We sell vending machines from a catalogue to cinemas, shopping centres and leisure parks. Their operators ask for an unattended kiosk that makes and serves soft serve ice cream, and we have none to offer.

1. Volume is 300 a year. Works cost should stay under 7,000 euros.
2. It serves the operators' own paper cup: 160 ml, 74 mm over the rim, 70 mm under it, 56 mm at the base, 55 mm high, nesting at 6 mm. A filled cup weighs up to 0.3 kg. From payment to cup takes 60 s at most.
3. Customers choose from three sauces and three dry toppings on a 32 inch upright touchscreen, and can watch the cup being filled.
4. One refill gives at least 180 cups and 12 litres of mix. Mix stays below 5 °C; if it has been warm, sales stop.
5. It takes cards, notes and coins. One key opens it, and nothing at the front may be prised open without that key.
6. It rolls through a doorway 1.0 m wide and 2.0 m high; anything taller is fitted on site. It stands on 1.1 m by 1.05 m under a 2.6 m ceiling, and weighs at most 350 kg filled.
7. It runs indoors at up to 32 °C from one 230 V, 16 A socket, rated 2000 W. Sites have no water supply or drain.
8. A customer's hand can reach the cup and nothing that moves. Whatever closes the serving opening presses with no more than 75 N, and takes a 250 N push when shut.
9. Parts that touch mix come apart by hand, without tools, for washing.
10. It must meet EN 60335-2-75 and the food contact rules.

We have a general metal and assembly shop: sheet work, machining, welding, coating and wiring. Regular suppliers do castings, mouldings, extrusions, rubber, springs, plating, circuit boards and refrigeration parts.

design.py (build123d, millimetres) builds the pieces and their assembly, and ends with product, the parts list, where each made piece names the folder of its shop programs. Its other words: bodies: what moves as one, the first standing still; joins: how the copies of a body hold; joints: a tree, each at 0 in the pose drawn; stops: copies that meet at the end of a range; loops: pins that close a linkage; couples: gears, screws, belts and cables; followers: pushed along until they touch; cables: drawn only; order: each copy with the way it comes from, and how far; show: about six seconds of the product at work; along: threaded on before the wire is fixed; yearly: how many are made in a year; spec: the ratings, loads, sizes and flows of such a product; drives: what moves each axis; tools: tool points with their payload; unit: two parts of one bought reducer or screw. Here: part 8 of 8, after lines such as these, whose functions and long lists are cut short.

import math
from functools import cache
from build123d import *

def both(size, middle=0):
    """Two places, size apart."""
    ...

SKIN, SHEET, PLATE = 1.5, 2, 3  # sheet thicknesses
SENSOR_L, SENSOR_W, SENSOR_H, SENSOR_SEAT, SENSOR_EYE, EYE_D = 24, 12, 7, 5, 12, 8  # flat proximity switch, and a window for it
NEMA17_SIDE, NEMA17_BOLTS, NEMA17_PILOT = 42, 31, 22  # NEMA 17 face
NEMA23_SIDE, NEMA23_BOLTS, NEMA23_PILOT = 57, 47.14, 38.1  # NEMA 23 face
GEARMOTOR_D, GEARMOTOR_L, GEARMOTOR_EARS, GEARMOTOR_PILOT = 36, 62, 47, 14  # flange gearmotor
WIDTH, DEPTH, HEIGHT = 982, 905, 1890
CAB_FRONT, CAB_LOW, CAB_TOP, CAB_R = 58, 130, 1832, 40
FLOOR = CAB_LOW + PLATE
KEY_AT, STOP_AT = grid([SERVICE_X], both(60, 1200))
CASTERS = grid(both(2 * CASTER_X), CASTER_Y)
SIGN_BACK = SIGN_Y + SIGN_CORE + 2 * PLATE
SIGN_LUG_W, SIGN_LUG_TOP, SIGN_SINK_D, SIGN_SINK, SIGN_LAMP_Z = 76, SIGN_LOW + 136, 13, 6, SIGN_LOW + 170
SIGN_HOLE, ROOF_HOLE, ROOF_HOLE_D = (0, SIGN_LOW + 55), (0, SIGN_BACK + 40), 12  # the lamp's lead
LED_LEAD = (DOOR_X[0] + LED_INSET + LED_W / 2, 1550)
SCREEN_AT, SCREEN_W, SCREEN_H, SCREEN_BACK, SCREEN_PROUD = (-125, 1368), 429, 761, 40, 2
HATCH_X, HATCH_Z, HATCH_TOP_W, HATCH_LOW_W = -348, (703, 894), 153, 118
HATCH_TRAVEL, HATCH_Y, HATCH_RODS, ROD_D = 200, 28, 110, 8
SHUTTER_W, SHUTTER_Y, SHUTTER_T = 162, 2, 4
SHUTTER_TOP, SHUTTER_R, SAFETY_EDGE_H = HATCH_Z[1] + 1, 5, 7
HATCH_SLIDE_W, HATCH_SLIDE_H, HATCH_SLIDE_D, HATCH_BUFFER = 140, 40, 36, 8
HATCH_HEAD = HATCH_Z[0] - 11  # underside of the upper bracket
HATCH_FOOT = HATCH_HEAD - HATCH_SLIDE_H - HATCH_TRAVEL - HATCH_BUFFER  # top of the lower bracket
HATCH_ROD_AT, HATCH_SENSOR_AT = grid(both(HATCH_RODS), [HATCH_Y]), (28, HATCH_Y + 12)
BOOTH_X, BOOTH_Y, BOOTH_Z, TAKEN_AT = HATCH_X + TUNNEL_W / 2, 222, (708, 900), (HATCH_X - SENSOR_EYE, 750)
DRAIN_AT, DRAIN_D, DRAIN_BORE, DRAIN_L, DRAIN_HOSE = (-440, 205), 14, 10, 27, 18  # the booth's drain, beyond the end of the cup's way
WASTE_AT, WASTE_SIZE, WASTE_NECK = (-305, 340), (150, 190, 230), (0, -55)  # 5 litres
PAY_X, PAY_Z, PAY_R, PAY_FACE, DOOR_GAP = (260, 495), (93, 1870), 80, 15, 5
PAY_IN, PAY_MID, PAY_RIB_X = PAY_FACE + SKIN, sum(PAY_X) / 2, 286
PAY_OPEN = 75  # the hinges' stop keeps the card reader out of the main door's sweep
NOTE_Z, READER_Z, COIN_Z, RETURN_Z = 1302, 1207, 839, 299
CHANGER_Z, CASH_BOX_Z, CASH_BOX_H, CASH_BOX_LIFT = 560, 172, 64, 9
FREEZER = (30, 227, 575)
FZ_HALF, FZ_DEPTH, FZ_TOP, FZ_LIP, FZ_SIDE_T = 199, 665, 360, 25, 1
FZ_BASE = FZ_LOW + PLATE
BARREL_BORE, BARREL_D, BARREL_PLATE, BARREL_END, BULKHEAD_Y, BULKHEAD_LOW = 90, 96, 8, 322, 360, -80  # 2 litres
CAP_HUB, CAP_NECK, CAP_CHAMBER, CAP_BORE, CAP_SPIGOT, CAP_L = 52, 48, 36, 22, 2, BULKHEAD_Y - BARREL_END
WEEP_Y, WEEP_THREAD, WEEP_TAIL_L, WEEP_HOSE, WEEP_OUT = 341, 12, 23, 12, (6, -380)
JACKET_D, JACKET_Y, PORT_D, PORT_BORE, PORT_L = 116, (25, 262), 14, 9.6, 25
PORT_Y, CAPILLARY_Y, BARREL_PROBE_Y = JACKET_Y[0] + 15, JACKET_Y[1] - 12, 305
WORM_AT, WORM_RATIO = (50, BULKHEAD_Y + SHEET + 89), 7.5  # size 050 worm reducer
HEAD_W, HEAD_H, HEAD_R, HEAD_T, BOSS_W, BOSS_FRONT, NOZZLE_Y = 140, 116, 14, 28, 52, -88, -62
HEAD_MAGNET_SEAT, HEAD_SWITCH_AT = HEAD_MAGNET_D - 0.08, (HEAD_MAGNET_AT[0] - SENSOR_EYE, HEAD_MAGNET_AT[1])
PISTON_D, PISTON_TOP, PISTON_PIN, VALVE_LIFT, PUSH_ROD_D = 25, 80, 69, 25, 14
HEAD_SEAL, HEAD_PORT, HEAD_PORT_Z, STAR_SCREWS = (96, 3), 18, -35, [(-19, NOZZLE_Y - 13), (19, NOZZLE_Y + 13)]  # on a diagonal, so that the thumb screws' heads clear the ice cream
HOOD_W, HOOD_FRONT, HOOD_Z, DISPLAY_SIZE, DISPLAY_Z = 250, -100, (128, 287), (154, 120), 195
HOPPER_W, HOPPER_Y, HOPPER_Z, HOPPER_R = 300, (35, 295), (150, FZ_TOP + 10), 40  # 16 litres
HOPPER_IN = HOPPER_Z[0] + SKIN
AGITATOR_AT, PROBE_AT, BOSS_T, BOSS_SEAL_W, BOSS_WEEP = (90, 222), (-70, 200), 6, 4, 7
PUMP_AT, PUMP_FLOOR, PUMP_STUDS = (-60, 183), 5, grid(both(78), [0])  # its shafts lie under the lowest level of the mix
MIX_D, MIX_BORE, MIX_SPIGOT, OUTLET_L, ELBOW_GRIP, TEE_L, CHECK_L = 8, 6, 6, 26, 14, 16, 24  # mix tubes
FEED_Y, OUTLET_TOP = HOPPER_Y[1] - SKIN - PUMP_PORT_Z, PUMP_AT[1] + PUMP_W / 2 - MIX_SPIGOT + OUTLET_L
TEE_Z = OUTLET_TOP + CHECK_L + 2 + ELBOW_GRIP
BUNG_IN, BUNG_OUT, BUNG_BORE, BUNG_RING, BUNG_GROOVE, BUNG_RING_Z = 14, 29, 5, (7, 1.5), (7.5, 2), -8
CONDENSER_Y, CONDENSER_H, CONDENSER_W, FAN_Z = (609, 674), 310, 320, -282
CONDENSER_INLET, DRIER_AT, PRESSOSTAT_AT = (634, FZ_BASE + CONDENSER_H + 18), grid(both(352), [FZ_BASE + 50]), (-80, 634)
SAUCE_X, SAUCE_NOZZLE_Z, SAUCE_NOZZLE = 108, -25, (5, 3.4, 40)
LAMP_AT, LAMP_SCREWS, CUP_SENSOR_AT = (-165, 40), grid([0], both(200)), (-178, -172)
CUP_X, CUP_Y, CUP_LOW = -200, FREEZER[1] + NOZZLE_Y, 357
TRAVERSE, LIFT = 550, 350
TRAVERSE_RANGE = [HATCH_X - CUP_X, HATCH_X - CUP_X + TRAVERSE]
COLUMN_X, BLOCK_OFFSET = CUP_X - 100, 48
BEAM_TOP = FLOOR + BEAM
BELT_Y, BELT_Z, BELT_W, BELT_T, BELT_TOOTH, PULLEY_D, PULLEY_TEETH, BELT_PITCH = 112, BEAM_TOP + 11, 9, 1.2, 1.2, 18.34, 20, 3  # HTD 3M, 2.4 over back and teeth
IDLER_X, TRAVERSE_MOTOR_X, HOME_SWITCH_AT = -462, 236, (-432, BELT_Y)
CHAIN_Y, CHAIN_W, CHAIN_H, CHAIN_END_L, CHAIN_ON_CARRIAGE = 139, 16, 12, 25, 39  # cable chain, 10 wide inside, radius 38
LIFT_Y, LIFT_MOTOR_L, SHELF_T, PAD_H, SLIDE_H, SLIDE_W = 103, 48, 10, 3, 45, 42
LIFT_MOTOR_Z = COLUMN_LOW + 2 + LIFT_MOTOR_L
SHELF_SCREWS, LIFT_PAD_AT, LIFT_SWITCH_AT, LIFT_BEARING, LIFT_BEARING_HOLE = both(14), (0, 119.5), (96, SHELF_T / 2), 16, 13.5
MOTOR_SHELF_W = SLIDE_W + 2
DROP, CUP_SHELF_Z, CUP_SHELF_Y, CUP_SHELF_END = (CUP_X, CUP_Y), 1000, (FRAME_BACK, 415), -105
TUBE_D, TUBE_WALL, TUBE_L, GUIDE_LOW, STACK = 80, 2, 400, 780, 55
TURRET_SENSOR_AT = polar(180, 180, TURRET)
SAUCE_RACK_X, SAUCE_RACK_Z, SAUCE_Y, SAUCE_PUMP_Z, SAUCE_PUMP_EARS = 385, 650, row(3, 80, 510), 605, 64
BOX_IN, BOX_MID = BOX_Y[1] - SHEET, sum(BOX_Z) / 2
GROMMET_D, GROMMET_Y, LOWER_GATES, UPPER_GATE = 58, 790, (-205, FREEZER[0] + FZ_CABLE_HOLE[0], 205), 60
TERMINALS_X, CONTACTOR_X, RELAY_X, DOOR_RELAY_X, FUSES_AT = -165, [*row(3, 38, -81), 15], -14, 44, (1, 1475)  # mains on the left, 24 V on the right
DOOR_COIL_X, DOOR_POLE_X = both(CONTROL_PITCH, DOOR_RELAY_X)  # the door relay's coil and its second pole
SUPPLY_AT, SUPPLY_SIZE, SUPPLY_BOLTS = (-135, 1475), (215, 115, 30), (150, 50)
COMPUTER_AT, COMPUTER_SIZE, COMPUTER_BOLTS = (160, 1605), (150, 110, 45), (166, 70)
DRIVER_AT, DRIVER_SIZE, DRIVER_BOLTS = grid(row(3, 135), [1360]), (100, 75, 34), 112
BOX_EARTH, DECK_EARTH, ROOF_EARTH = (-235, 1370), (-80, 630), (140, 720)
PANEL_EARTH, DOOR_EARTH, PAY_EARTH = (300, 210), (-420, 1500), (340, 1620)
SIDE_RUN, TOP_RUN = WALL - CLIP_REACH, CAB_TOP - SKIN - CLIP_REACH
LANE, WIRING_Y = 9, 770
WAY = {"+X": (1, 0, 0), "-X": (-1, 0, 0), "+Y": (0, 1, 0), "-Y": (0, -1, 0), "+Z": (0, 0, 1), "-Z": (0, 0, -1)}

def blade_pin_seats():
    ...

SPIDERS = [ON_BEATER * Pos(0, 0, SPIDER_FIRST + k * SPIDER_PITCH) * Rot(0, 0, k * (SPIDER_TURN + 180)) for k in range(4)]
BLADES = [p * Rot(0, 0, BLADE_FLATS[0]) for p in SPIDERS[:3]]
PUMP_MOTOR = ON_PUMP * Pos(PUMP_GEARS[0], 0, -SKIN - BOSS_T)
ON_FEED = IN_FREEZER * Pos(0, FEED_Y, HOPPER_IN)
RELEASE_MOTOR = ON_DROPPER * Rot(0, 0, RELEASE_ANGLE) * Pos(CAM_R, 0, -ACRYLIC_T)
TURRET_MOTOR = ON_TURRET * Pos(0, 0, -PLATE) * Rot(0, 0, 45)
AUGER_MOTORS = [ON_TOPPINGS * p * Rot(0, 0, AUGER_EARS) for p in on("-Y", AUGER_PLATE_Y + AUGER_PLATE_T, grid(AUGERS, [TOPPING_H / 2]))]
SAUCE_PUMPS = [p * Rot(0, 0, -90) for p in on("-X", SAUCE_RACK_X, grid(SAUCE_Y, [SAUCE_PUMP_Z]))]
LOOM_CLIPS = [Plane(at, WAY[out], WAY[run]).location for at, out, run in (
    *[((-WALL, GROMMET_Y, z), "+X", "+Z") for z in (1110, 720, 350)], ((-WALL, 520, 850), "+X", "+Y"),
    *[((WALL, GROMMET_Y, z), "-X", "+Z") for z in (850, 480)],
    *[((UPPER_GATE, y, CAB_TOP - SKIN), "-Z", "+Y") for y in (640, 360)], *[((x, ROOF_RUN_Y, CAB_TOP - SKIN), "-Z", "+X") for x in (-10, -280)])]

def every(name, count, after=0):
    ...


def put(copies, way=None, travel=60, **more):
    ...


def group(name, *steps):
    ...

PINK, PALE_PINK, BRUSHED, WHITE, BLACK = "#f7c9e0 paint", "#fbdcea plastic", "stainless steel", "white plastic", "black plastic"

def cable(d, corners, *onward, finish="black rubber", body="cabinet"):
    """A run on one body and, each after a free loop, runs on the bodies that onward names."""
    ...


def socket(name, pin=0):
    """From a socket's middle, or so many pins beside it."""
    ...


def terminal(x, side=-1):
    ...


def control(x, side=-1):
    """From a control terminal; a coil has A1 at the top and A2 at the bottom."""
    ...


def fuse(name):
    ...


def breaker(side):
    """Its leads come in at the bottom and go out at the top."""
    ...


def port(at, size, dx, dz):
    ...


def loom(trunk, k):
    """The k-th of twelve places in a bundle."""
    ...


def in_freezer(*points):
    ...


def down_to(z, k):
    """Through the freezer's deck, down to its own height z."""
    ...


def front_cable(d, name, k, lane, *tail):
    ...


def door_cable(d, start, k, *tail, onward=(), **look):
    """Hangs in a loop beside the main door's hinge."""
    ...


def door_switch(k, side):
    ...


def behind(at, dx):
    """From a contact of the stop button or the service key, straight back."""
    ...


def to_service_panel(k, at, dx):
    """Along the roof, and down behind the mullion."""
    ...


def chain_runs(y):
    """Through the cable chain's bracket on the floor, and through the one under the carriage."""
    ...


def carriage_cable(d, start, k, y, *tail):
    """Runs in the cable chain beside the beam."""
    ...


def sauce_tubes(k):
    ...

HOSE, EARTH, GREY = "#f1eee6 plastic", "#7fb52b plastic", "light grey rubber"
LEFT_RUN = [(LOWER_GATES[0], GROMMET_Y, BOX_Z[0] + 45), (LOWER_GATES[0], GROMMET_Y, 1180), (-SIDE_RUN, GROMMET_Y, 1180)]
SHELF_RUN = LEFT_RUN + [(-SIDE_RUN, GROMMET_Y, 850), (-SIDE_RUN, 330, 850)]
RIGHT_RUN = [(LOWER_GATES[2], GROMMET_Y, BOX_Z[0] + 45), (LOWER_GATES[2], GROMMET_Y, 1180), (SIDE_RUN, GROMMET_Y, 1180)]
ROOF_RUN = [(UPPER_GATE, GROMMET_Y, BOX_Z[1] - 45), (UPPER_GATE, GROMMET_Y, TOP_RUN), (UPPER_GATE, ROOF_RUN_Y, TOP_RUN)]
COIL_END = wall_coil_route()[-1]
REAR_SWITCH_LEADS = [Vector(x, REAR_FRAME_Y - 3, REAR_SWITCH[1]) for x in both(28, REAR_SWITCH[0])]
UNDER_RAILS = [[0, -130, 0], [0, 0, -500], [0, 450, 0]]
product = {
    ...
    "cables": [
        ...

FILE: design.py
        cable(5, breaker(1) + [(TERMINALS_X, WIRING_Y, breaker(1)[1][2])] + terminal(TERMINALS_X, 1)[::-1]),
        *[cable(5, terminal(TERMINALS_X + 18, 1) + terminal(x - 9, 1)[::-1]) for x in CONTACTOR_X[:3]],
        *[cable(4, terminal(TERMINALS_X + 18, 1) + terminal(x + 9, 1)[::-1]) for x in CONTACTOR_X[:2]],
        cable(5, terminal(TERMINALS_X) + port(SUPPLY_AT, SUPPLY_SIZE, 95, 30)[::-1]),
        cable(3, terminal(TERMINALS_X - 18) + [(BOX_EARTH[0], WIRING_Y, BOX_EARTH[1] + 60), (BOX_EARTH[0], BOX_IN - 2, BOX_EARTH[1] + 40), (BOX_EARTH[0], BOX_IN - 2, BOX_EARTH[1] + 5)], finish=EARTH),
        cable(3, terminal(TERMINALS_X - 18, 1) + loom(ROOF_RUN[:2], 11) + [(ROOF_EARTH[0] - 40, ROOF_EARTH[1], CAB_TOP - SKIN - 2), (ROOF_EARTH[0] - 5, ROOF_EARTH[1], CAB_TOP - SKIN - 2)], finish=EARTH),
        cable(3, terminal(TERMINALS_X - 18) + down_to(FZ_TOP + 40, 13) + in_freezer((DECK_EARTH[0], DECK_EARTH[1] - 35, FZ_TOP + 2), (DECK_EARTH[0], DECK_EARTH[1] - 5, FZ_TOP + 2)), finish=EARTH),
        cable(3, terminal(TERMINALS_X - 18) + loom(RIGHT_RUN[:2] + [(PANEL_EARTH[0], GROMMET_Y, 1180)], 2) + [
            (PANEL_EARTH[0], GROMMET_Y, 300), (PANEL_EARTH[0], DEPTH - SKIN - 2, 300), (PANEL_EARTH[0], DEPTH - SKIN - 2, PANEL_EARTH[1] + 5)], finish=EARTH),
        door_cable(3, terminal(TERMINALS_X - 18, 1), 2, (-385, 12, 1620), (DOOR_EARTH[0], SKIN + 2, DOOR_EARTH[1] + 40), (DOOR_EARTH[0], SKIN + 2, DOOR_EARTH[1] + 5), finish=EARTH),
        cable(3, terminal(TERMINALS_X - 18, 1) + loom(ROOF_RUN, 10) + [(PAY_EARTH[0], 130, TOP_RUN), (PAY_EARTH[0], 130, 1660)], "pay door",
              [(PAY_EARTH[0], 45, 1660), (PAY_EARTH[0], PAY_IN + 2, 1660), (PAY_EARTH[0], PAY_IN + 2, PAY_EARTH[1] + 5)], finish=EARTH),
        # In the box
        cable(4, terminal(CONTACTOR_X[1] + 9) + terminal(CONTACTOR_X[0] + 9)[::-1]),
        cable(5, terminal(CONTACTOR_X[2] - 9) + terminal(RELAY_X, 1)[::-1]),
        *[cable(2, socket("firm", pin) + control(RELAY_X, side)[::-1], finish=GREY) for pin, side in ((0, -1), (1, 1))],
        cable(5, port(SUPPLY_AT, SUPPLY_SIZE, 90, -45) + fuse("in")[::-1]),
        cable(4, fuse("logic") + socket("logic")[::-1]),
        cable(5, fuse("drives") + terminal(CONTACTOR_X[3] - 9, 1)[::-1]),
        cable(4, terminal(CONTACTOR_X[3] - 9) + terminal(DOOR_RELAY_X, 1)[::-1]),
        cable(3, control(DOOR_POLE_X) + control(CONTACTOR_X[3], 1)[::-1], finish=GREY),
        *[cable(2, control(x) + port(SUPPLY_AT, SUPPLY_SIZE, 90, -30)[::-1], finish=GREY) for x in (CONTACTOR_X[3], DOOR_COIL_X)],
        cable(4, fuse("logic") + port(COMPUTER_AT, COMPUTER_SIZE, -60, 35)[::-1]),
        cable(5, terminal(CONTACTOR_X[3] - 9) + socket("drives")[::-1]),
        cable(4, socket("computer") + port(COMPUTER_AT, COMPUTER_SIZE, 60, 35)[::-1], finish=GREY),
        cable(2, socket("coil 3", -0.5) + control(CONTACTOR_X[2], 1)[::-1], finish=GREY),
        *[cable(2, socket(f"coil {k}", 0.5) + control(CONTACTOR_X[k - 1])[::-1], finish=GREY) for k in (1, 2, 3)],
        *[cable(4, terminal(DOOR_RELAY_X) + port(at, DRIVER_SIZE, 0, 25)[::-1]) for at in DRIVER_AT],
        *[cable(3, socket(f"step {k + 1}") + port(at, DRIVER_SIZE, 30, 25)[::-1], finish=GREY) for k, at in enumerate(DRIVER_AT)],
        # Freezer: compressors, fan, pressure switch and beater; mix pump, agitator, both probes and the head switch; valve, display, lamp and cup sensor
        cable(7, terminal(CONTACTOR_X[0] - 9) + down_to(-50, 8) + in_freezer((-150, 420, -50), (-150, 420, -372), (-88, 390, -372), (-88, 312, -372))),
        cable(6, terminal(CONTACTOR_X[1] - 9) + down_to(-70, 9) + in_freezer((-140, 450, -70), (-140, 450, -372), (88, 450, -372), (88, 297, -372))),
        cable(5, terminal(CONTACTOR_X[0] + 9) + down_to(-90, 10) + in_freezer((-130, 490, -90), (-130, 490, FAN_Z), (0, 490, FAN_Z), (0, CONDENSER_Y[0] - 65, FAN_Z))),
        *[cable(2, start + down_to(-20, k) + in_freezer((x, PRESSOSTAT_AT[1], -20), (x, PRESSOSTAT_AT[1], FZ_BASE + CONDENSER_H + 48)), finish=GREY)
          for start, k, x in zip((socket("coil 1", -0.5), control(CONTACTOR_X[0], 1)), (15, 4), both(8, PRESSOSTAT_AT[0]))],
        cable(7, terminal(RELAY_X) + down_to(190, 11) + in_freezer((WORM_AT[0], 600, 190), (WORM_AT[0], WORM_AT[1] + 112, 190))),
        cable(4, socket("mix pump") + down_to(PUMP_AT[1], 3) + [(PUMP_MOTOR * Pos(0, 0, -z)).position for z in (GEARMOTOR_L + 50, GEARMOTOR_L)]),
        cable(4, socket("agitator") + down_to(94, 7) + in_freezer((-154, 420, 94), (-154, AGITATOR_AT[1], 94), (AGITATOR_AT[0] - GEARMOTOR_D / 2, AGITATOR_AT[1], 94))),
        cable(3, socket("level") + down_to(94, 6) + in_freezer((-164, 420, 94), (-164, PROBE_AT[1], 94), (*PROBE_AT, 94), (*PROBE_AT, HOPPER_Z[0] - 18)), finish=GREY),
        cable(3, socket("barrel") + down_to(86, 14) + in_freezer((-159, 420, 86), (-159, BARREL_PROBE_Y, 86), (-159, BARREL_PROBE_Y, 0), (-BARREL_D / 2 - 6, BARREL_PROBE_Y, 0)), finish=GREY),
        cable(3, socket("head") + down_to(86, 12) + in_freezer((-167, 420, 86), *[(x, BARREL_PLATE + SENSOR_H / 2, z) for x, z in (
            (-167, 86), (-100, 86), (-100, HEAD_SWITCH_AT[1]), (HEAD_SWITCH_AT[0] - SENSOR_W / 2, HEAD_SWITCH_AT[1]))]), finish=GREY),
        front_cable(4, "valve", 2, 3, NOZZLE_Y, (-77.5, NOZZLE_Y, 272), (32, NOZZLE_Y, 272), (32, NOZZLE_Y, 250)),
        front_cable(4, "freezer", 1, 2, -45, (-82.5, -45, DISPLAY_Z), (-45, -45, DISPLAY_Z), (-45, HOOD_FRONT + 16, DISPLAY_Z)),
        front_cable(3, "lamp", 5, 1, -20, (-87.5, -20, 110), (-125, -11, 110), (LAMP_AT[0] + 11, -11, 110)),
        front_cable(3, "cup", 0, 0, -12, (-92.5, -12, 95), (-140, -5.5, 60), (-140, -5.5, CUP_SENSOR_AT[1]), (CUP_SENSOR_AT[0] + 18, -5.5, CUP_SENSOR_AT[1])),

        # Carrier
        cable(6, port(DRIVER_AT[2], DRIVER_SIZE, -30, 25) + loom(RIGHT_RUN + [(SIDE_RUN, GROMMET_Y, 370)], 0) + [(330, 500, 155), (330, BELT_Y, 155), (TRAVERSE_MOTOR_X + NEMA23_SIDE / 2, BELT_Y, 155)]),
        cable(3, socket("traverse home") + loom(LEFT_RUN + [(-SIDE_RUN, GROMMET_Y, 210)], 8) + [(HOME_SWITCH_AT[0], 200, BEAM_TOP + 3.5), (HOME_SWITCH_AT[0], BELT_Y + SENSOR_W / 2, BEAM_TOP + 3.5)], finish=GREY),
        cable(CHAIN_H, chain_runs(CHAIN_Y)[0], "traverse", chain_runs(CHAIN_Y)[1], finish=BLACK),
        carriage_cable(5, port(DRIVER_AT[0], DRIVER_SIZE, -30, 25), 5, CHAIN_Y + 2, (COLUMN_X - 6, CHAIN_Y + 2, 258), (COLUMN_X - 6, LIFT_Y + NEMA17_SIDE / 2, 258)),
        carriage_cable(3, socket("lift home"), 6, CHAIN_Y - 3, (COLUMN_X, CHAIN_Y - 3, 240),
                       *[(COLUMN_X + (MOTOR_SHELF_W + SENSOR_H) / 2, y, LIFT_MOTOR_Z + SHELF_T) for y in (CHAIN_Y - 3, LIFT_SWITCH_AT[0] + SENSOR_W / 2)]),
        # Dispensers
        *[cable(d, socket(name) + loom(SHELF_RUN, k) + [(end.X, 330, 850), (end.X, end.Y, 850), end])
          for d, name, k, place in ((4, "release", 2, RELEASE_MOTOR), (3, "release home", 7, RELEASE_MOTOR * Pos(0, 8, 0)), (4, "turret", 3, TURRET_MOTOR))
          for end in [(place * Pos(0, 0, -GEARMOTOR_L)).position]],
        cable(3, socket("turret index") + loom(LEFT_RUN + [(-SIDE_RUN, GROMMET_Y, 1040), (-SIDE_RUN, 440, 1040)], 11) + [
            (TURRET_SENSOR_AT[0], y, CUP_SHELF_Z + 3.5) for y in (360, TURRET_SENSOR_AT[1] + SENSOR_W / 2)], finish=GREY),
        cable(3, socket("taken") + loom(SHELF_RUN, 10) + [(x, BOOTH_Y + SHEET + 3.5, TAKEN_AT[1]) for x in (TAKEN_AT[0] - 40, TAKEN_AT[0] - SENSOR_W / 2)], finish=GREY),
        *[cable(4, socket(f"auger {k + 1}") + loom(RIGHT_RUN + [(SIDE_RUN, GROMMET_Y, 1010)], 4 + k) + [(p * Pos(0, 0, -z)).position for z in (GEARMOTOR_L + 80, GEARMOTOR_L)]) for k, p in enumerate(AUGER_MOTORS)],
        *[cable(4, socket(f"sauce {k + 1}") + loom(RIGHT_RUN + [(SIDE_RUN, GROMMET_Y, SAUCE_PUMP_Z)], 10 - k) + [(p * Pos(0, 0, -z)).position for z in (GEARMOTOR_L + 32 - 7 * k, GEARMOTOR_L)]) for k, p in enumerate(SAUCE_PUMPS)],
        # Main door: screen, LED edge, hatch motor, its brake, two sensors and the safety edge's two leads
        door_cable(7, port(COMPUTER_AT, COMPUTER_SIZE, -20, 35), 7, (-362, 20, SCREEN_AT[1] + 60), (-368, 20, SCREEN_AT[1]), (SCREEN_AT[0] - SCREEN_W / 2, 20, SCREEN_AT[1])),
        door_cable(3, fuse("lights"), 0, (-380, 18, LED_LEAD[1]), (LED_LEAD[0], 18, LED_LEAD[1]), (LED_LEAD[0], 0, LED_LEAD[1])),
        door_cable(5, port(DRIVER_AT[1], DRIVER_SIZE, -30, 25), 6, (-356, 30, 1250), (-356, 30, 970), (-460, 22, 935), (-460, HATCH_Y, HATCH_FOOT - 24), (HATCH_X - NEMA17_SIDE / 2, HATCH_Y, HATCH_FOOT - 24)),
        *[door_cable(3, socket(name), k, (-356, y, 1250), (-356, y, 970), (-460, y, 935), (-460, y, z), (HATCH_X + HATCH_SENSOR_AT[0] - SENSOR_W / 2, y, z))
          for name, k, y, z in (("hatch shut", 5, 42, HATCH_HEAD + 6.5), ("hatch open", 1, 38, HATCH_FOOT + 5))],
        door_cable(3, socket("brake"), 13, (-356, 24, 1250), (-356, 24, 970), (-460, 16, 935), (-460, 20, HATCH_FOOT - 58), (HATCH_X - NEMA17_SIDE / 2, 20, HATCH_FOOT - 58)),
        *[door_cable(1.5, socket("edge", pin), 14 + pin, (-356, y, 1250), (-356, y, 970), (-460, y, 935), (-460, y, 600), (-440, y - 14, 570), (-440, y - 14, 550),
                     onward=("hatch", [(HATCH_X - HATCH_SLIDE_W / 2 - aside, SHUTTER_Y + SHUTTER_T + 0.8, z) for z in (HATCH_HEAD - HATCH_SLIDE_H, SHUTTER_TOP + 3)]))
          for pin, y, aside in ((0, 34, 5), (1, 37, 1))],
        # Stop circuit
        cable(3, fuse("lights") + to_service_panel(-4, STOP_AT, 2), finish=GREY),
        cable(3, behind(STOP_AT, -6) + behind(KEY_AT, -6)[::-1], finish=GREY),
        cable(3, control(DOOR_POLE_X, 1) + to_service_panel(8, KEY_AT, -6), finish=GREY),
        cable(3, control(CONTACTOR_X[3], 1) + to_service_panel(9, KEY_AT, 6), finish=GREY),
        cable(3, behind(STOP_AT, -6) + [(200, 80, STOP_AT[1] + 80), (200, 80, 1740), door_switch(0, -1) + (-20, 25, 0), door_switch(0, -1) + (-20, 0, 0), door_switch(0, -1)], finish=GREY),
        cable(3, [door_switch(0, 1), door_switch(1, -1)], finish=GREY),
        cable(3, [door_switch(1, 1), door_switch(1, 1) + (14, 0, 0), REAR_SWITCH_LEADS[1] + (20, 0, 0), REAR_SWITCH_LEADS[1]], finish=GREY),
        cable(3, control(DOOR_COIL_X, 1) + loom(ROOF_RUN[:2], -2) + [REAR_SWITCH_LEADS[0] - (20, 0, 0), REAR_SWITCH_LEADS[0]], finish=GREY),
        cable(2, socket("coil 2", -0.5) + to_service_panel(-3, STOP_AT, -2), finish=GREY),
        cable(2, control(CONTACTOR_X[1], 1) + to_service_panel(15, STOP_AT, 6), finish=GREY),
        # Payment units and sign
        cable(6, port(COMPUTER_AT, COMPUTER_SIZE, 20, 35) + loom(ROOF_RUN, 3) + [(320, 130, TOP_RUN), (320, 130, 1650)], "pay door", [(320, 40, 1650), (320, 40, 1720), (PAY_MID, 40, 1720), (PAY_MID, 40, NOTE_Z + 220)]),
        cable(5, [(PAY_MID, 60, NOTE_Z - 24), (PAY_MID, 60, READER_Z), (PAY_MID, PAY_FACE, READER_Z)], body="pay door"),
        cable(5, [(PAY_MID - 35, 80, NOTE_Z - 24), (PAY_MID - 35, 80, 1200), (PAY_MID - 55, 40, 1130), (PAY_MID - 55, 40, CHANGER_Z + 178)], body="pay door"),
        cable(3, fuse("lights") + loom(ROOF_RUN, 4) + [(*ROOF_HOLE, TOP_RUN), (*ROOF_HOLE, SIGN_HOLE[1]), (0, 78, SIGN_HOLE[1]), (0, SIGN_BACK - 6, SIGN_LAMP_Z - 8)]),
        *[tube for k in range(3) for tube in sauce_tubes(k)],
        cable(MIX_D, in_freezer((PUMP_AT[0] + 20, FEED_Y, TEE_Z + TEE_L / 2), (0, FEED_Y, TEE_Z + TEE_L / 2), (0, FEED_Y, HOPPER_IN + BUNG_OUT + CHECK_L)), finish=HOSE),
        cable(WEEP_HOSE, in_freezer((0, WEEP_Y, -CAP_HUB / 2 - WEEP_TAIL_L), *[(WEEP_OUT[0], y, WEEP_OUT[1] + rise) for y, rise in ((WEEP_Y, 40), (40, 0), (-22, 0))]), finish=HOSE),
        cable(DRAIN_HOSE, [(*DRAIN_AT, BOOTH_Z[0] + SHEET - DRAIN_L - drop) for drop in (0, 60)]
              + [(Pos(*WASTE_AT, FLOOR) * Pos(*WASTE_NECK, WASTE_SIZE[2] + rise)).position for rise in (80, -3)], finish=HOSE),
        *[cable(2, in_freezer((x, CONDENSER_Y[0] - 110, z), (x, 400, z), (0.9 * x, 400, -120), *tail), finish="copper") for (x, z), tail in zip(DRIER_AT, (
            [(0, CAPILLARY_Y, -120), (0, CAPILLARY_Y, SHEET - JACKET_D / 2)],
            [(176, COIL_END[1], -120), (176, *COIL_END[1:]), COIL_END]))],
    ],
    "order": [
        # Cabinet weldment
        put(["Floor-1"]), put(every("Floor nut", 7), "-Z"),
        *[group(f"rail {k}", put([f"Caster rail-{k}"]), put([f"Caster nut-{k}", f"Caster nut-{k + 2}"], "+Z")) for k in (1, 2)],
        put(["@rail 1"], "-Z"), put(["@rail 2"], "-Z"),
        put(every("Floor beam", 2), "-Z", 90),
        put(["Side wall-1"], "-X"), put(["Side wall-2"], "+X"),
        group("roof", put(["Roof-1"]), put(every("Cabinet stud", 4), "-Z"), put(["Panel earth stud-1"], "+Z")),
        put(["@roof"], "+Z"),
        group("booth", put(["Booth-1"]), put(["Sensor nut-1"], "-Y"), put(["Booth floor-1"], "-Z"), put(["Booth drain-1"], "-Z")),
        put(["@booth"], "-Y", 300),
        group("cup shelf", put(["Cup shelf-1"]), put([*every("Post stud", 6), *every("Turret motor stud", 2)], "+Z")),
        group("sauce rack", put(["Sauce rack-1"]), put(every("Sauce rack nut", 6), "+X")),
        group("topping shelf", put(["Topping shelf-1"]), put(every("Bracket nut", 2, 4), "-Z"), put([*every("Cabinet stud", 2, 4), "Auger plate-1"], "+Z"), put(every("Topping pin", 2), "+Y")),
        put(["@cup shelf"], "-Y", 600), put(["@sauce rack"], "-Y", 700), put(["@topping shelf"], "-Y", 700), put(["Bottle holder-1"], "-Y", 700),
        put(["Cabinet post-2"], "+Y", 500), put(["Cabinet post-3"], path=[[-300, 0, 0], [0, 600, 0]]),
        *[group(f"box rail {k}", put([f"Box rail-{k}"]), put([f"Box rail nut-{k}", f"Box rail nut-{k + 2}"], "-Y")) for k in (1, 2)],
        put(["@box rail 1"], "+Y"), put(["@box rail 2"], "+Y"),
        group("rear frame", put(["Rear frame-1"]), put(every("Frame nut", 10), "-Y"), put(every("Door switch stud", 6)[4:], "+Y")),
        group("front frame",
              put(["Front frame-1"]), put([*every("Latch nut", 2), *every("Door switch stud", 4)], "-Y"), put(["Lock bar-1", *every("Keeper", 2), "Stay block-1", "Cabinet post-1"], "+Y")),
        put(["@front frame"], "-Y"), put(["@rear frame"], "+Y"),
        # After the powder coat
        put(["Roof grommet-1"], "+Z"), put(["Booth grommet-1"], "-Z"), put(["Vent mesh-3", "Gland-1"], "-Z"), put(["Gland nut-1"], "+Z"),
        *[put([f"Caster-{k + 1}", f"Caster wheel-{k + 1}"], "-Z") for k in range(len(CASTERS))],
        *[put([f"Loom clip-{k}"], path=[list(p.x_axis.direction * 70), [0, 700, 0]]) for k, p in enumerate(LOOM_CLIPS, 1)],
        # Electrical box, wired on the bench
        group("box",
              put(["Electrical box-1"]), put([*every("Standoff", 9), "Earth stud-1"], "+Y"), put(every("Box nut", 20), "+Y", 130), put(every("Grommet", 4)[:3], "-Z"), put(["Grommet-4"], "+Z"),
              put(["DIN rail-1", "Breaker rail-2"], "-Y", 120), put(every("DIN rail screw", 4), "-Y", 120), put(["Fuse block-1"], path=[[-50, 0, 0], [0, -130, 0]]),
              put(every("Spacer", 2), "-Y", 120), put(["Breaker rail-1"], "-Y", 80), put(every("DIN rail screw", 2, 4), "-Y", 80), put(["Breaker-1"], path=[[50, 0, 0], [0, -80, 0]]),
              *[put([name], path=[[130 - x, 0, 0], [0, -130, 0]])
                for x, name in sorted(zip([TERMINALS_X, *CONTACTOR_X, RELAY_X, DOOR_RELAY_X], ["Terminal block-1", *every("Contactor", 4), "Current relay-1", "Door relay-1"]))],
              put(["Power supply-1", "Computer-1", *every("Stepper driver", 2), "Hatch driver-1", "Control board-1", "Earth lug-1"], "-Y", 120), put(every("Unit screw", 4), "+Y"),
              put([*every("Unit screw", 10, 4), *every("Board screw", 9), "Earth nut-1"], "-Y", 120)),
        put(["@box"], path=UNDER_RAILS), put(every("Box screw", 4), path=UNDER_RAILS),
        put(["Earth lug-3"], path=[[0, 0, -100], [0, 300, 0]]), put(["Earth nut-3"], path=[[0, 0, -100], [0, 300, 0]]),
        put(["Box cover-1"], path=UNDER_RAILS), put(every("Cover screw", 4), path=UNDER_RAILS),
        put(every("Door switch", 2), "+Y", 20), put(every("Door switch nut", 4), "+Y", 20), put(["Booth sensor-1"], "+Y"), put(["Sensor screw-2"], "+Y"),
        put(["Door switch-3"], "-Y", 20), put(every("Door switch nut", 6)[4:], "-Y", 20), put(["Stop button-1", "Service key-1"], "-Y"), put(every("Stop button nut", 2), "+Y"),
        # Cup carrier, built on its beam
        group("traverse motor",
              put(["Traverse motor plate-1"]), put(["Traverse motor-1", "Traverse shaft-1"], "-Z"), put(every("Traverse motor screw", 4), "+Z"), put(["Pulley-1"], "+Z"), put(["Pulley set screw-1"], "+X")),
        group("lift slide", put(["Lift slide-1"]), put(["Lift nut-1"], "+Z"), put(every("Lead nut screw", 2, 2), "+Z")),
        group("lift screw",
              put(["Motor shelf-1"]), put(["Lift motor-1", "Lift lead screw-1"], "-Z", 440), put(every("Lift motor screw", 4), "+Z"), put(["Lift pad-1"], "+Z"), put(["@lift slide"], "+Z", 430)),
        group("top block", put(["Top block-1"]), put(["Lift bearing outer-1", "Lift bearing inner-1"], "+Z"), put(["Lift pad-2"], "-Z")),
        group("lift",
              put(["Column-1"]), put(["Lift rail-1", "Lift block-1"], "+Y"), put(every("Lift rail screw", 8)[1:], "+Y"),
              put(["Lift rail screw-1"], "+Y", aside={"Lift block-1": [0, 0, 60]}),
              put(["@lift screw"], "+Y"), put(every("Column end screw", 2), "-Y"), put(every("Slide screw", 4), "+Y"),
              put(["@top block"], "+Z"), put(every("Column end screw", 2, 2), "-Y"), put(["Lift switch-1"], "+X"), put(["Sensor screw-5"], "+X"),
              put(["Carriage-1"], "-Z"), put(every("Column screw", 3), "-Z"), put(["Chain end-2"], "-Z"), put(every("Sunk screw", 4)[2:], "-Z"),
              put(["Belt anchor-1"], "-Z"), put(every("Anchor screw", 2), "+Z")),
        group("holder", put(["Cup holder-1"]), put(["Cup seat-1"], "+Z"), put(every("Holder screw", 4)[2:], "-Z")),
        group("carrier",
              put(["Beam-1"]), put(["Traverse rail-1", "Traverse block-1"], "+Z"), put([f"Traverse rail screw-{k}" for k in range(1, 11) if k != 3], "+Z"),
              put(["Traverse rail screw-3"], "+Z", aside={"Traverse block-1": [60, 0, 0]}), put(every("Buffer", 2), "+Z"),
              put(["@traverse motor"], "+Z", 90), put(every("Motor plate screw", 2), "+Z"), put(["Idler-1", "Idler sleeve-1"], "+Z"), put(["Idler screw-1"], "+Z"),
              put(["Traverse switch-1"], "+Z"), put(["Sensor screw-4"], "+Z"),
              put(["Belt-1"], in_place="wound"),  # laid slack over both pulleys, then tensioned in the motor plate's slots
              put(["@lift"], "+Z"), put(every("Carriage screw", 4), "+Z"), put(["Belt clamp-1"], path=[[0, 5, 0], [30, 0, 0], [0, 60, 0]]), put(every("Clamp screw", 4), "+Y"),
              put(["@holder"], "+X"), put(every("Holder screw", 2), "+X")),
        put(["@carrier"], path=[[0, 0, 3], [0, 130, 0], [60, 0, 0], [0, 800, 0]]),
        put(every("Beam screw", 3), "+Z", 90), put(["Chain end-1"], "+Z"), put(every("Sunk screw", 2), "+Z"),
        # Cup dropper and magazine
        put(["Entry ring-1"], path=[[0, 0, -60], [0, 850, 0]]), put(every("Sunk screw", 7)[4:], "+Z"),
        *[group(f"detent {k}", put([f"Detent-{k}", f"Detent ball-{k}"]), put([f"Detent nut-{k}"], "+Z")) for k in (1, 2)],
        put(["@detent 1"], "+Z"), put(["@detent 2"], "+Z"), put(every("Detent nut", 4)[2:], "-Z", 40),
        group("dropper",
              put(["Dropper plate-1"]), put(["Guide tube-1"], "-Z"), put(["Cup ring-1"], "+Z"),
              put(["Release motor-1", "Release shaft-1"], "-Z"), put(every("Release motor screw", 2), "-Z"), put(every("Release motor nut", 2), "+Z"),
              put(["Release pinion-1"], "+Z"),
              put(every("Cam post", 6), "+Z"), put(every("Cup cam", 6), "+Z")),
        put(["@dropper"], path=[[0, 0, -55], [0, 850, 0]]),
        *[put([f"Post {name}-{k}" for k in posts], path=[[0, 0, -drop], [0, 850, 0]]) for name in ("washer", "nut") for posts, drop in (((1, 2, 3, 5, 6), 230), ((4,), 30))],
        put(["Turret motor-1", "Turret shaft-1"], path=[[0, 0, -60], [0, 800, 0]]), put(every("Turret motor nut", 2), path=[[0, 0, -80], [0, 800, 0]]),
        group("turret",
              put(["Turret plate-1"]), put(["Turret hub-1", *every("Turret magnet", 4)], "-Z"), put(every("Turret screw", 3), "+Z"), put(every("Cup tube", 4), "+Z"), put(["Turret plate-2"], "+Z")),
        put(["@turret"], "+Z", 30), put(["Turret set screw-1"], "+X", 20), put(["Turret sensor-1"], "+Z"), put(["Short sensor screw-3"], "+Z"),
        *[put([f"Cup stack-{k}"], path=[[0, 0, TUBE_L + 3], [aside, -1, 0], [0, -450, 0]]) for k, aside in ((1, 100), (2, 0), (3, 0))],
        # Toppings and sauces
        *[put([f"Auger motor-{k}", f"Auger shaft-{k}"], "+Y") for k in (1, 2, 3)], put(every("Gearmotor screw", 6, 4), "+Y"),
        group("funnel", put(["Funnel-1"]), put(["Funnel front-1"], "-Y"), put(["Funnel spout-1"], "-Z")),
        put(["@funnel"], path=[[0, 0, -40], [0, 800, 0]]), put(every("Knurled nut", 2, 2), path=[[0, 0, -40], [0, 800, 0]]),
        *[put([f"Sauce pump-{k}", f"Sauce pump rotor-{k}"], "-X", 70) for k in (1, 2, 3)], put(every("Sauce pump screw", 6), path=[[-50, 0, 0], [0, 600, 0]]),
        put(every("Sauce bottle", 3), path=[[0, 0, 110], [-60, 0, 0], [0, 600, 0]]),
        group("trough", put(["Drip trough-1"]), put(["Trough end-1"], "-X"), put(["Trough end-2"], "+X")),
        put(["@trough"], path=[[0, 0, 20], [0, 800, 0]]), put(["Waste can-1"], path=[[0, 0, 20], [0, 700, 0]]),
        put(["Cup-1"], "+Z"),
        # Freezer, built as a module
        group("hopper",
              put(["Hopper wall-1"]), put(["Pump boss-1"], "+Y"), put(every("Pump stud", 2), "-Y"), put(["Hopper floor-1"], "-Z"), put(["Motor boss-1"], "-Z"),
              put(["Wall coil-1"], "+Z", 230), put(["Coil elbow-1"], "-Z")),
        group("cylinder",
              put(["Barrel-1"]), put(["Jacket ring-2"], "-Y", 300), put(["Spiral-1"], "-Y", 300), put(["Jacket-1"], "-Y", 300), put(["Jacket ring-1"], "-Y"),
              put(["Port-1"], "+Z"), put(["Barrel front-1"], "-Y"), put(["Barrel cap-1"], "+Y"), put(["Barrel flange-1"], "+Y")),
        *[group(f"spider {k}", put([f"Spider-{k}"]), *[put([f"{pin}-{k}"], tuple((p * seat).z_axis.direction), 20) for pin, seat in zip(("Blade pin", "Rear blade pin"), blade_pin_seats())])
          for k, p in enumerate(SPIDERS, 1)],
        group("beater",
              put(["Spine-1"]), *[put([f"@spider {k}"], "-Y", 320) for k in (4, 3, 2, 1)], put(["End pusher-1"], "-Y"),
              put(["Beater rod-1"], "-Z"), put(["Beater rod-2"], "+Z"), put(["Drive shaft-1"], "+Y"), put(["Rear seal-1"], "+Y", 100),
              *[put([f"Blade-{k}"], tuple(p.x_axis.direction)) for k, p in enumerate(BLADES, 1)]),
        group("piston", put(["Piston-1"]), put(["Piston seal-1"], "-Z", 90), put(["Seat seal-1"], "-Z")),
        group("head",
              put(["Head-1"]), put(["Head seal-1", "Head magnet-1"], "+Y"), put(["@piston"], "+Z", 140), put(["Star nozzle-1"], "-Z"), put(every("Nozzle screw", 2), "-Z")),
        group("push rod", put(["Push rod case-1", "Push rod-1"]), put(["Push rod bracket-1"], "+Y"), put(every("Push rod screw", 2), "+Y")),
        group("hood", put(["Hood-1"]), put(["Display-1", "Display glass-1"], "-Y"), put(every("Display nut", 2), "+Y")),
        group("nozzles", put(["Nozzle bracket-1"]), put(every("Sauce nozzle", 3), "+Z")),
        group("paddle", put(["Agitator hub-1"]), put(["Paddle-1"], "+Z")),
        group("pump", put(["Pump body-1"]), put(["Pump outlet-1"], "+Z"), put(["Idler pin-1", "Pump seal-1"], "-Y"),
              put(["Check valve-1"], "+Z"), put(["Outlet tee-1"], "+Z"), put(["Relief valve-1"], "+Z")),
        group("pump cover", put(["Pump cover-1"]), put(["Air elbow-1"], "-Y"), put(["Air tube-1"], "+Z"), put(["Air valve-1"], "+Z")),
        group("feed plug", put(["Feed plug-1"]), put(["Feed plug seal-1"], "-Z"), put(["Feed coupler-1"], "+Z")),
        group("coupling", put(["Drive coupling-1"]), put(["Drive key-1"], "+X")),
        group("beater drive",
              put(["Reducer-1", "Worm wheel-1", "Beater motor-1", "Worm rotor-1"]), put(["@coupling"], "-Y", 150), put(["Coupling washer-1"], "+Y"), put(["Reducer bolt-5"], "+Y")),
        group("condenser", put(["Condenser-1"]), put(every("Drier", 2), "-Y"), put(["Pressure switch-1"], "+Z"), put(["Fan frame-1", "Fan rotor-1"], "-Y"), put(every("Fan screw", 4), "-Y")),
        group("lid", put(["Hopper lid-1"]), put(["Lid screw-1"], "-Z"), put(["Lid knob-1"], "+Z")),
        group("freezer base", put(["Freezer base-1"]), put([*every("Compressor stud", 8), *every("Condenser stud", 2)], "-Z")),
        group("freezer front",
              put(["Freezer front-1"]), put([*every("Bracket nut", 4), *every("Freezer front nut", 8), "Sensor nut-2"], "+Y"),
              put(every("Side nut", 3), "+X", 20), put(every("Side nut", 3, 6), "-X", 20)),
        group("left post", put(["Freezer post-1"]), put(every("Side nut", 3, 3), "+X")),
        group("right post", put(["Freezer post-2"]), put(every("Side nut", 3, 9), "-X")),
        group("freezer",
              put(["Freezer deck-1"]), put(["Earth stud-2"], "-Z"), put(["@hopper"], "-Z"), put(["Bulkhead-1"], "-Z"), put(["@freezer front"], "-Y"),
              put(["@left post"], "+Y"), put(["@right post"], "+Y"), put(["@freezer base"], "-Z"),
              put(["@cylinder"], path=[[0, 0, -170], [0, 40, 0], [-400, 0, 0]]), put(every("Cold spacer", 2), "-X", 30), put(every("Cold spacer", 4)[2:], "+X", 30),
              put(every("Barrel screw", 4), "-Y"), put(["Feed pipe-1"], "+Z", 340), put(every("Bayonet stud", 2), "+Z", 230),
              put(["Main compressor-1"], path=[[0, 0, 28], [-300, 0, 0]]), put(["Hopper compressor-1"], path=[[0, 0, 28], [300, 0, 0]]),
              put(every("Compressor nut", 8)[:4], path=[[0, 0, 110], [-400, 0, 0]]), put(every("Compressor nut", 8)[4:], path=[[0, 0, 110], [400, 0, 0]]),
              put(["@condenser"], path=[[0, 0, 13], [0, -60, 0], [420, 0, 0]]),
              *[put([f"Condenser nut-{k + 1}"], path=[[0, 0, 20], [x, 0, 0]]) for k, x in enumerate(both(400))],
              put(["Main discharge pipe-1", "Main suction pipe-1"], "-X", 150), put(["Hopper discharge pipe-1", "Hopper coil-1"], "+X", 380),
              put(["Accumulator-1"], path=[[0, 0, 14], [0, 40, 0], [-200, 0, 0]]), put(["Riser pipe-1"], path=[[0, 0, 14], [-250, 0, 0]]), put(["Cold spacer-5"], path=[[-50, 0, 0], [0, 40, 0], [-100, 0, 0]]), put(["Barrel screw-5"], "-Y"),
              put(["Barrel probe-1"], "-X", 200), put(["Weep tail-1"], "-Z"), put(["Head switch-1"], "+Y"), put(["Short sensor screw-2"], "+Y"),
              put(["Barrel foam-1"], in_place="wound"), put(["Accumulator foam-1"], "-X", 200), put(["Riser sleeve-1"], "-X", 250),
              put(["Hopper foam-1", "Land seal-1"], in_place="poured"), put(["Main suction sleeve-1", "Hopper suction sleeve-1"], in_place="opened"),
              put(every("Front grommet", 2), "-Y"), put(["Bulkhead grommet-1"], "+Y"), put(["Deck grommet-1", "Earth lug-2"], "+Z"), put(["Earth nut-2"], "+Z"),
              put(["Level probe-1"], "-Z", 72), put(["Probe nut-1"], "+Z", 230), put(["Boss seal-1"], "-Z", 20), put(["Boss seal-2"], "+Y", 20),
              put(["Agitator motor-1", "Agitator shaft-1"], "-Z", 25), put(every("Gearmotor screw", 2), path=[[0, 0, -30], [0, 40, 0], [300, 0, 0]]),
              put(["Mix pump motor-1", "Mix pump shaft-1"], "+Y", 100), put(every("Gearmotor screw", 2, 2), "+Y", 20),
              put(["Centring ring-1"], "+Y", 320), put(["@beater drive"], "+Y", 320), put(every("Reducer bolt", 4), "+Y", 22),
              put(["@beater"], "-Y", 460),
              put(every("Head stud", 4), "-Y"), put(["@head"], "-Y"), put(every("Head knob", 4), "-Y"),
              put(["@push rod"], "+Z", 250), put(every("Push rod bracket screw", 4), "-Y"), put(["Piston pin-1"], "-X"),
              put(["@nozzles"], "-Y"), put(every("Nozzle bracket screw", 2), "-Y", 20), put(["@hood"], "-Y", 120), put(every("Hood screw", 4), "-Y"),
              put(["Bay lamp-1", "Cup sensor-1"], "-Y"), put([*every("Lamp screw", 2), "Sensor screw-3"], "-Y"),
              put(["@paddle"], "+Z", 230), put(["@feed plug"], "+Z", 240, turn={"at": list(ON_FEED.position), "axis": WAY["+Z"], "angle": 90}),
              put(["@pump"], "-Y", 35), put(["Pump pinion-1"], "-Y", 35), put(["Pump idler-1"], "-Y", 35), put(["@pump cover"], "-Y", 35), put(every("Knurled nut", 2), "-Y", 35),
              put(["Freezer side-1"], "-X"), put(["Freezer side-2"], "+X"), put(every("Side screw", 6), "-X"), put(every("Side screw", 6, 6), "+X")),
        put(["@freezer"], "+Y", 850),
        put(every("Freezer foot screw", 4), "+Z", 20),
        put(["@lid"], "+Z", 20),
        # The topping unit goes in as it does after each wash: through the main door, to the right, and back onto its motors
        *[group(f"auger {k}", put([f"Auger hub-{k}"]), put([f"Auger nose-{k}"], "-Y"), put([f"Auger-{k}"], "-Y")) for k in (1, 2, 3)],
        group("toppings",
              put(["Topping block-1"]), *[put([f"@auger {k}"], "-Y", 140) for k in (1, 2, 3)], put(["Topping cover-1"], "-Y"), put(every("Topping cover screw", 2), "-Y"),
              put(every("Canister seal", 3), "+Z"), put(every("Canister", 3), "+Z"), put(every("Canister lid", 3), "+Z")),
        put(["@toppings"], path=[[0, -20, 0], [0, 0, 5], [-340, 0, 0], [0, -300, 0]]), put(every("Topping knob", 2), path=[[0, 0, 70], [0, -20, 0], [-340, 0, 0], [0, -300, 0]]),
        # Main door, on the bench
        group("hatch slide",
              put(["Hatch slide-1"]), put(["Shutter-1"], "-Y"), put(every("Shutter screw", 2), "-Y"), put(["Safety edge-1"], "+Z"), put(["Hatch nut-1"], "-Z"), put(every("Lead nut screw", 2), "-Z")),
        group("hatch",
              put(["Hatch bracket-2"]), put(["Hatch motor-1", "Hatch lead screw-1"], "-Z", 280), put(every("Hatch motor screw", 4), "+Z"),
              put(["Hatch sensor-2"], "+Z"), put(["Short sensor screw-1"], "+Z"),
              put(every("Hatch rod", 2), "+Z"), put(every("Hatch rod screw", 2, 2), "-Z"), put(every("Hatch buffer", 2), "+Z", 270),
              put(["@hatch slide"], "+Z"), put(["Hatch bracket-1"], "+Y"), put(every("Hatch rod screw", 2), "+Z"),
              put(["Hatch sensor-1"], "+Y"), put(["Sensor screw-1"], "+Z")),
        group("spoon flap", put(["Spoon flap-1"]), put(["Spoon hinge-1", "Spoon hinge leaf-1"], "+Y")),
        group("screen", put(["Screen-1", "Screen glass-1"]), put(every("Screen bracket", 2), "+Y"), put(every("Screen screw", 4), "+Y")),
        group("door frame", put(["Door frame-1"]), put(every("Frame nut", 6, 10), "-Y")),
        group("main door",
              put(["Door face-1"]), put([*every("Screen stud", 4), *every("Window stud", 6), *every("Door stud", 10), *every("Guide stud", 6), "Panel earth stud-3"], "-Y"),
              put(["Door skirt-1"], "+Y"), put(["Door skirt-2"], "+Y"), put(["Stay lug-1"], "+Y"), put(["@door frame"], "+Y"),
              put(["Door gasket-1", "Door magnet-1", "Earth lug-5"], "+Y"), put(["Earth nut-5"], "+Y"),
              put(["Window gasket-1"], "+Y"), put(["Window pane-1"], "+Y"), put(every("Window washer", 6), "+Y"), put(every("Window nut", 6), "+Y"),
              put(["@screen"], "+Y"), put(every("Screen nut", 4), "+Y"), put(["Screen seal-1"], in_place="poured"),
              put(["@hatch"], "+Y"), put(every("Hatch bracket nut", 4), "+Y"), put(every("Shutter guide", 2), "+Y"),
              put(["Hatch tunnel-1"], "+Y"), put(["Hatch tunnel-2"], "+Y"), put(every("Guide nut", 6), "+Y"),
              put(["Door stay-1"], "+Y"), put(["Stay screw-1"], "+Z"), put(["Stay nut-1"], "-Z"),
              put(["@spoon flap"], "+Y"), put(every("Spoon box nut", 2), "+Y"), put(["Spoon box-1"], "+Y"), put(every("Spoon box nut", 4, 2), "+Y"),
              put(["Lead bush-1"], path=[[0, 15, 0], [60, 0, 0], [0, 100, 0]]), put(["LED edge-1"], "-Y"),
              *[put([f"Hinge frame leaf-{k}", f"Hinge door leaf-{k}"], "+Y") for k in (1, 2, 3)], put(every("Door leaf screw", 6), "+Y")),
        # Payment door, on the bench
        group("pay door",
              put(["Pay face-1"]), put([*every("Door stud", 10, 10), "Panel earth stud-4"], "-Y"), put(every("Cash box stud", 2), "+Y"),
              *[put([f"Pay hinge-{k}", f"Pay hinge leaf-{k}"], "+Y") for k in (1, 2, 3)],
              put(["Pay skirt-1"], "+Y"), put(["Pay rib-1", *every("Hook post", 3)], "+Y"), put(["Pay frame-1"], "+Y"),
              put(["Pay gasket-1", "Door magnet-2", "Earth lug-6"], "+Y"), put(["Earth nut-6"], "+Y"),
              put(["Card reader-1", "Reader glass-1"], "-Y"), put(["Coin plate-1", "Coin bezel-1", "Coin lever-1"], "-Y"), put(["Lock-1", "Lock handle-1"], "-Y", 70),
              put(every("Pay unit nut", 6, 10), "+Y"), put(["Hook bar-1"], "+Y"), put(every("Hook screw", 3), "-X", 20),
              put(["Note acceptor-1"], "+Y"), put(["Coin changer-1"], "+Y"), put(["Return cup-1"], "+Y"), put(every("Pay unit nut", 10), "+Y"),
              put(["Cash box-1"], path=[[0, 0, CASH_BOX_LIFT], [0, 120, 0]])),
        put(["@pay door"], path=[[0, 0, 22], [0, -150, 0]]),
        put(["@main door"], "-Y", 150), put(["Stay screw-2"], path=[[0, 0, -40], [0, 80, 0]]),
        put(every("Hinge screw", 12)[:6], path=[[0, 20, 0], [40, 0, 0], [0, 900, 0]]),
        put(every("Hinge screw", 12)[6:8], "+Y", 900), put(every("Hinge screw", 12)[8:10], path=[[0, 30, 0], [-50, 0, 0], [0, 900, 0]]),
        put(every("Hinge screw", 12)[10:], path=[[0, 20, 0], [60, 0, 0], [0, 0, -40], [0, 900, 0]]),
        put(["Latch body-1", "Latch cam-1"], "-X", 60), put(every("Latch screw", 2), "+Y", 20),
        # Rear panel and sign
        group("rear panel",
              put(["Rear panel-1"]), put(["Panel earth stud-2"], "+Y"), put(["Earth lug-4"], "-Y"), put(["Earth nut-4"], "-Y"),
              put([*every("Vent mesh", 2), "Upper mesh-1", "Duct seal-1", "Door magnet-3"], "-Y")),
        put(["@rear panel"], "+Y"),
        put(every("Rear panel screw", 10), "+Y"),

        group("sign",
              put(["Sign back-1"]), put(["Sign lamp-1"], "-Y"), put(["Sign rim-1"], "-Y"), put(every("Sign bracket", 2), "+Y"),
              put(every("Sign screw", 8), "-Y"), put(every("Sign nut", 12)[4:], "+Y"), put(["Sign face-1"], "-Y")),
        put(["@sign"], "+Z"),
        put(every("Sign nut", 4), "+Z"),
        put(["Mains plug-1"], "+Y", 200),
    ],
    "show": [
        {"light": True, "move": {"lift": LIFT, "beater": 90, "agitator": 45, "fan": 180}, "seconds": 0.5},
        {"move": {"cup release": 360, "beater": 180, "agitator": 90, "fan": 360}, "seconds": 0.4},
        {"move": {"lift": 0, "beater": 270}, "seconds": 0.4},
        {"move": {"traverse": FREEZER[0] - CUP_X, "beater": 360, "fan": 720}, "seconds": 0.7},
        {"move": {"lift": 90, "beater": 540}, "seconds": 0.5},
        {"move": {"valve": VALVE_LIFT, "lift": 70, "beater": 720, "mix pump": 360}, "seconds": 0.5},
        {"move": {"valve": 0, "lift": 30, "beater": 900, "mix pump": 720}, "seconds": 0.6},
        {"move": {"traverse": FREEZER[0] + SAUCE_X - CUP_X, "lift": 20, **{f"sauce pump {k}": 360 for k in (1, 2, 3)}}, "seconds": 0.7},
        {"move": {"traverse": TRAVERSE_RANGE[1], **{f"auger {k}": 360 for k in (1, 2, 3)}}, "seconds": 0.7},
        {"move": {"traverse": TRAVERSE_RANGE[0], "lift": 10, "turret": 45}, "seconds": 1},
        {"move": {"lift": LIFT, "turret": 90}, "seconds": 0.7},
        {"move": {"hatch": HATCH_TRAVEL}, "seconds": 0.7},
        {"move": {"hatch": 0, "lift": 0}, "seconds": 0.6},
        {"move": {"lock": 90}, "seconds": 0.2},
        {"move": {"pay door": PAY_OPEN}, "seconds": 0.5},
        {"move": {"latch": 90}, "seconds": 0.2},
        {"move": {"main door": 110}, "seconds": 1.2},
    ],
    "spec": {"size": [WIDTH, DEPTH, None], "grams": 280000, "volts": 230, "watts": 2000,
             "loads": [{"in": "Barrel-1", "bar": 3}, {"in": "Jacket-1", "bar": 16}, {"joint": "beater", "newton_metres": 32},
                       {"on": "Shutter-1", "newtons": 250, "way": WAY["+Y"], "at": [HATCH_X, SHUTTER_Y, sum(HATCH_Z) / 2]}],
             "flows": [{"of": "milk", "bar": 1, "open": {"valve": VALVE_LIFT}, "shut": {"valve": 0}, "bore": 6,
                        "in": list(in_freezer((0, -10, HEAD_PORT_Z))[0]), "out": list(in_freezer((0, NOZZLE_Y, -(HEAD_H + PLATE) / 2))[0])}]},
}
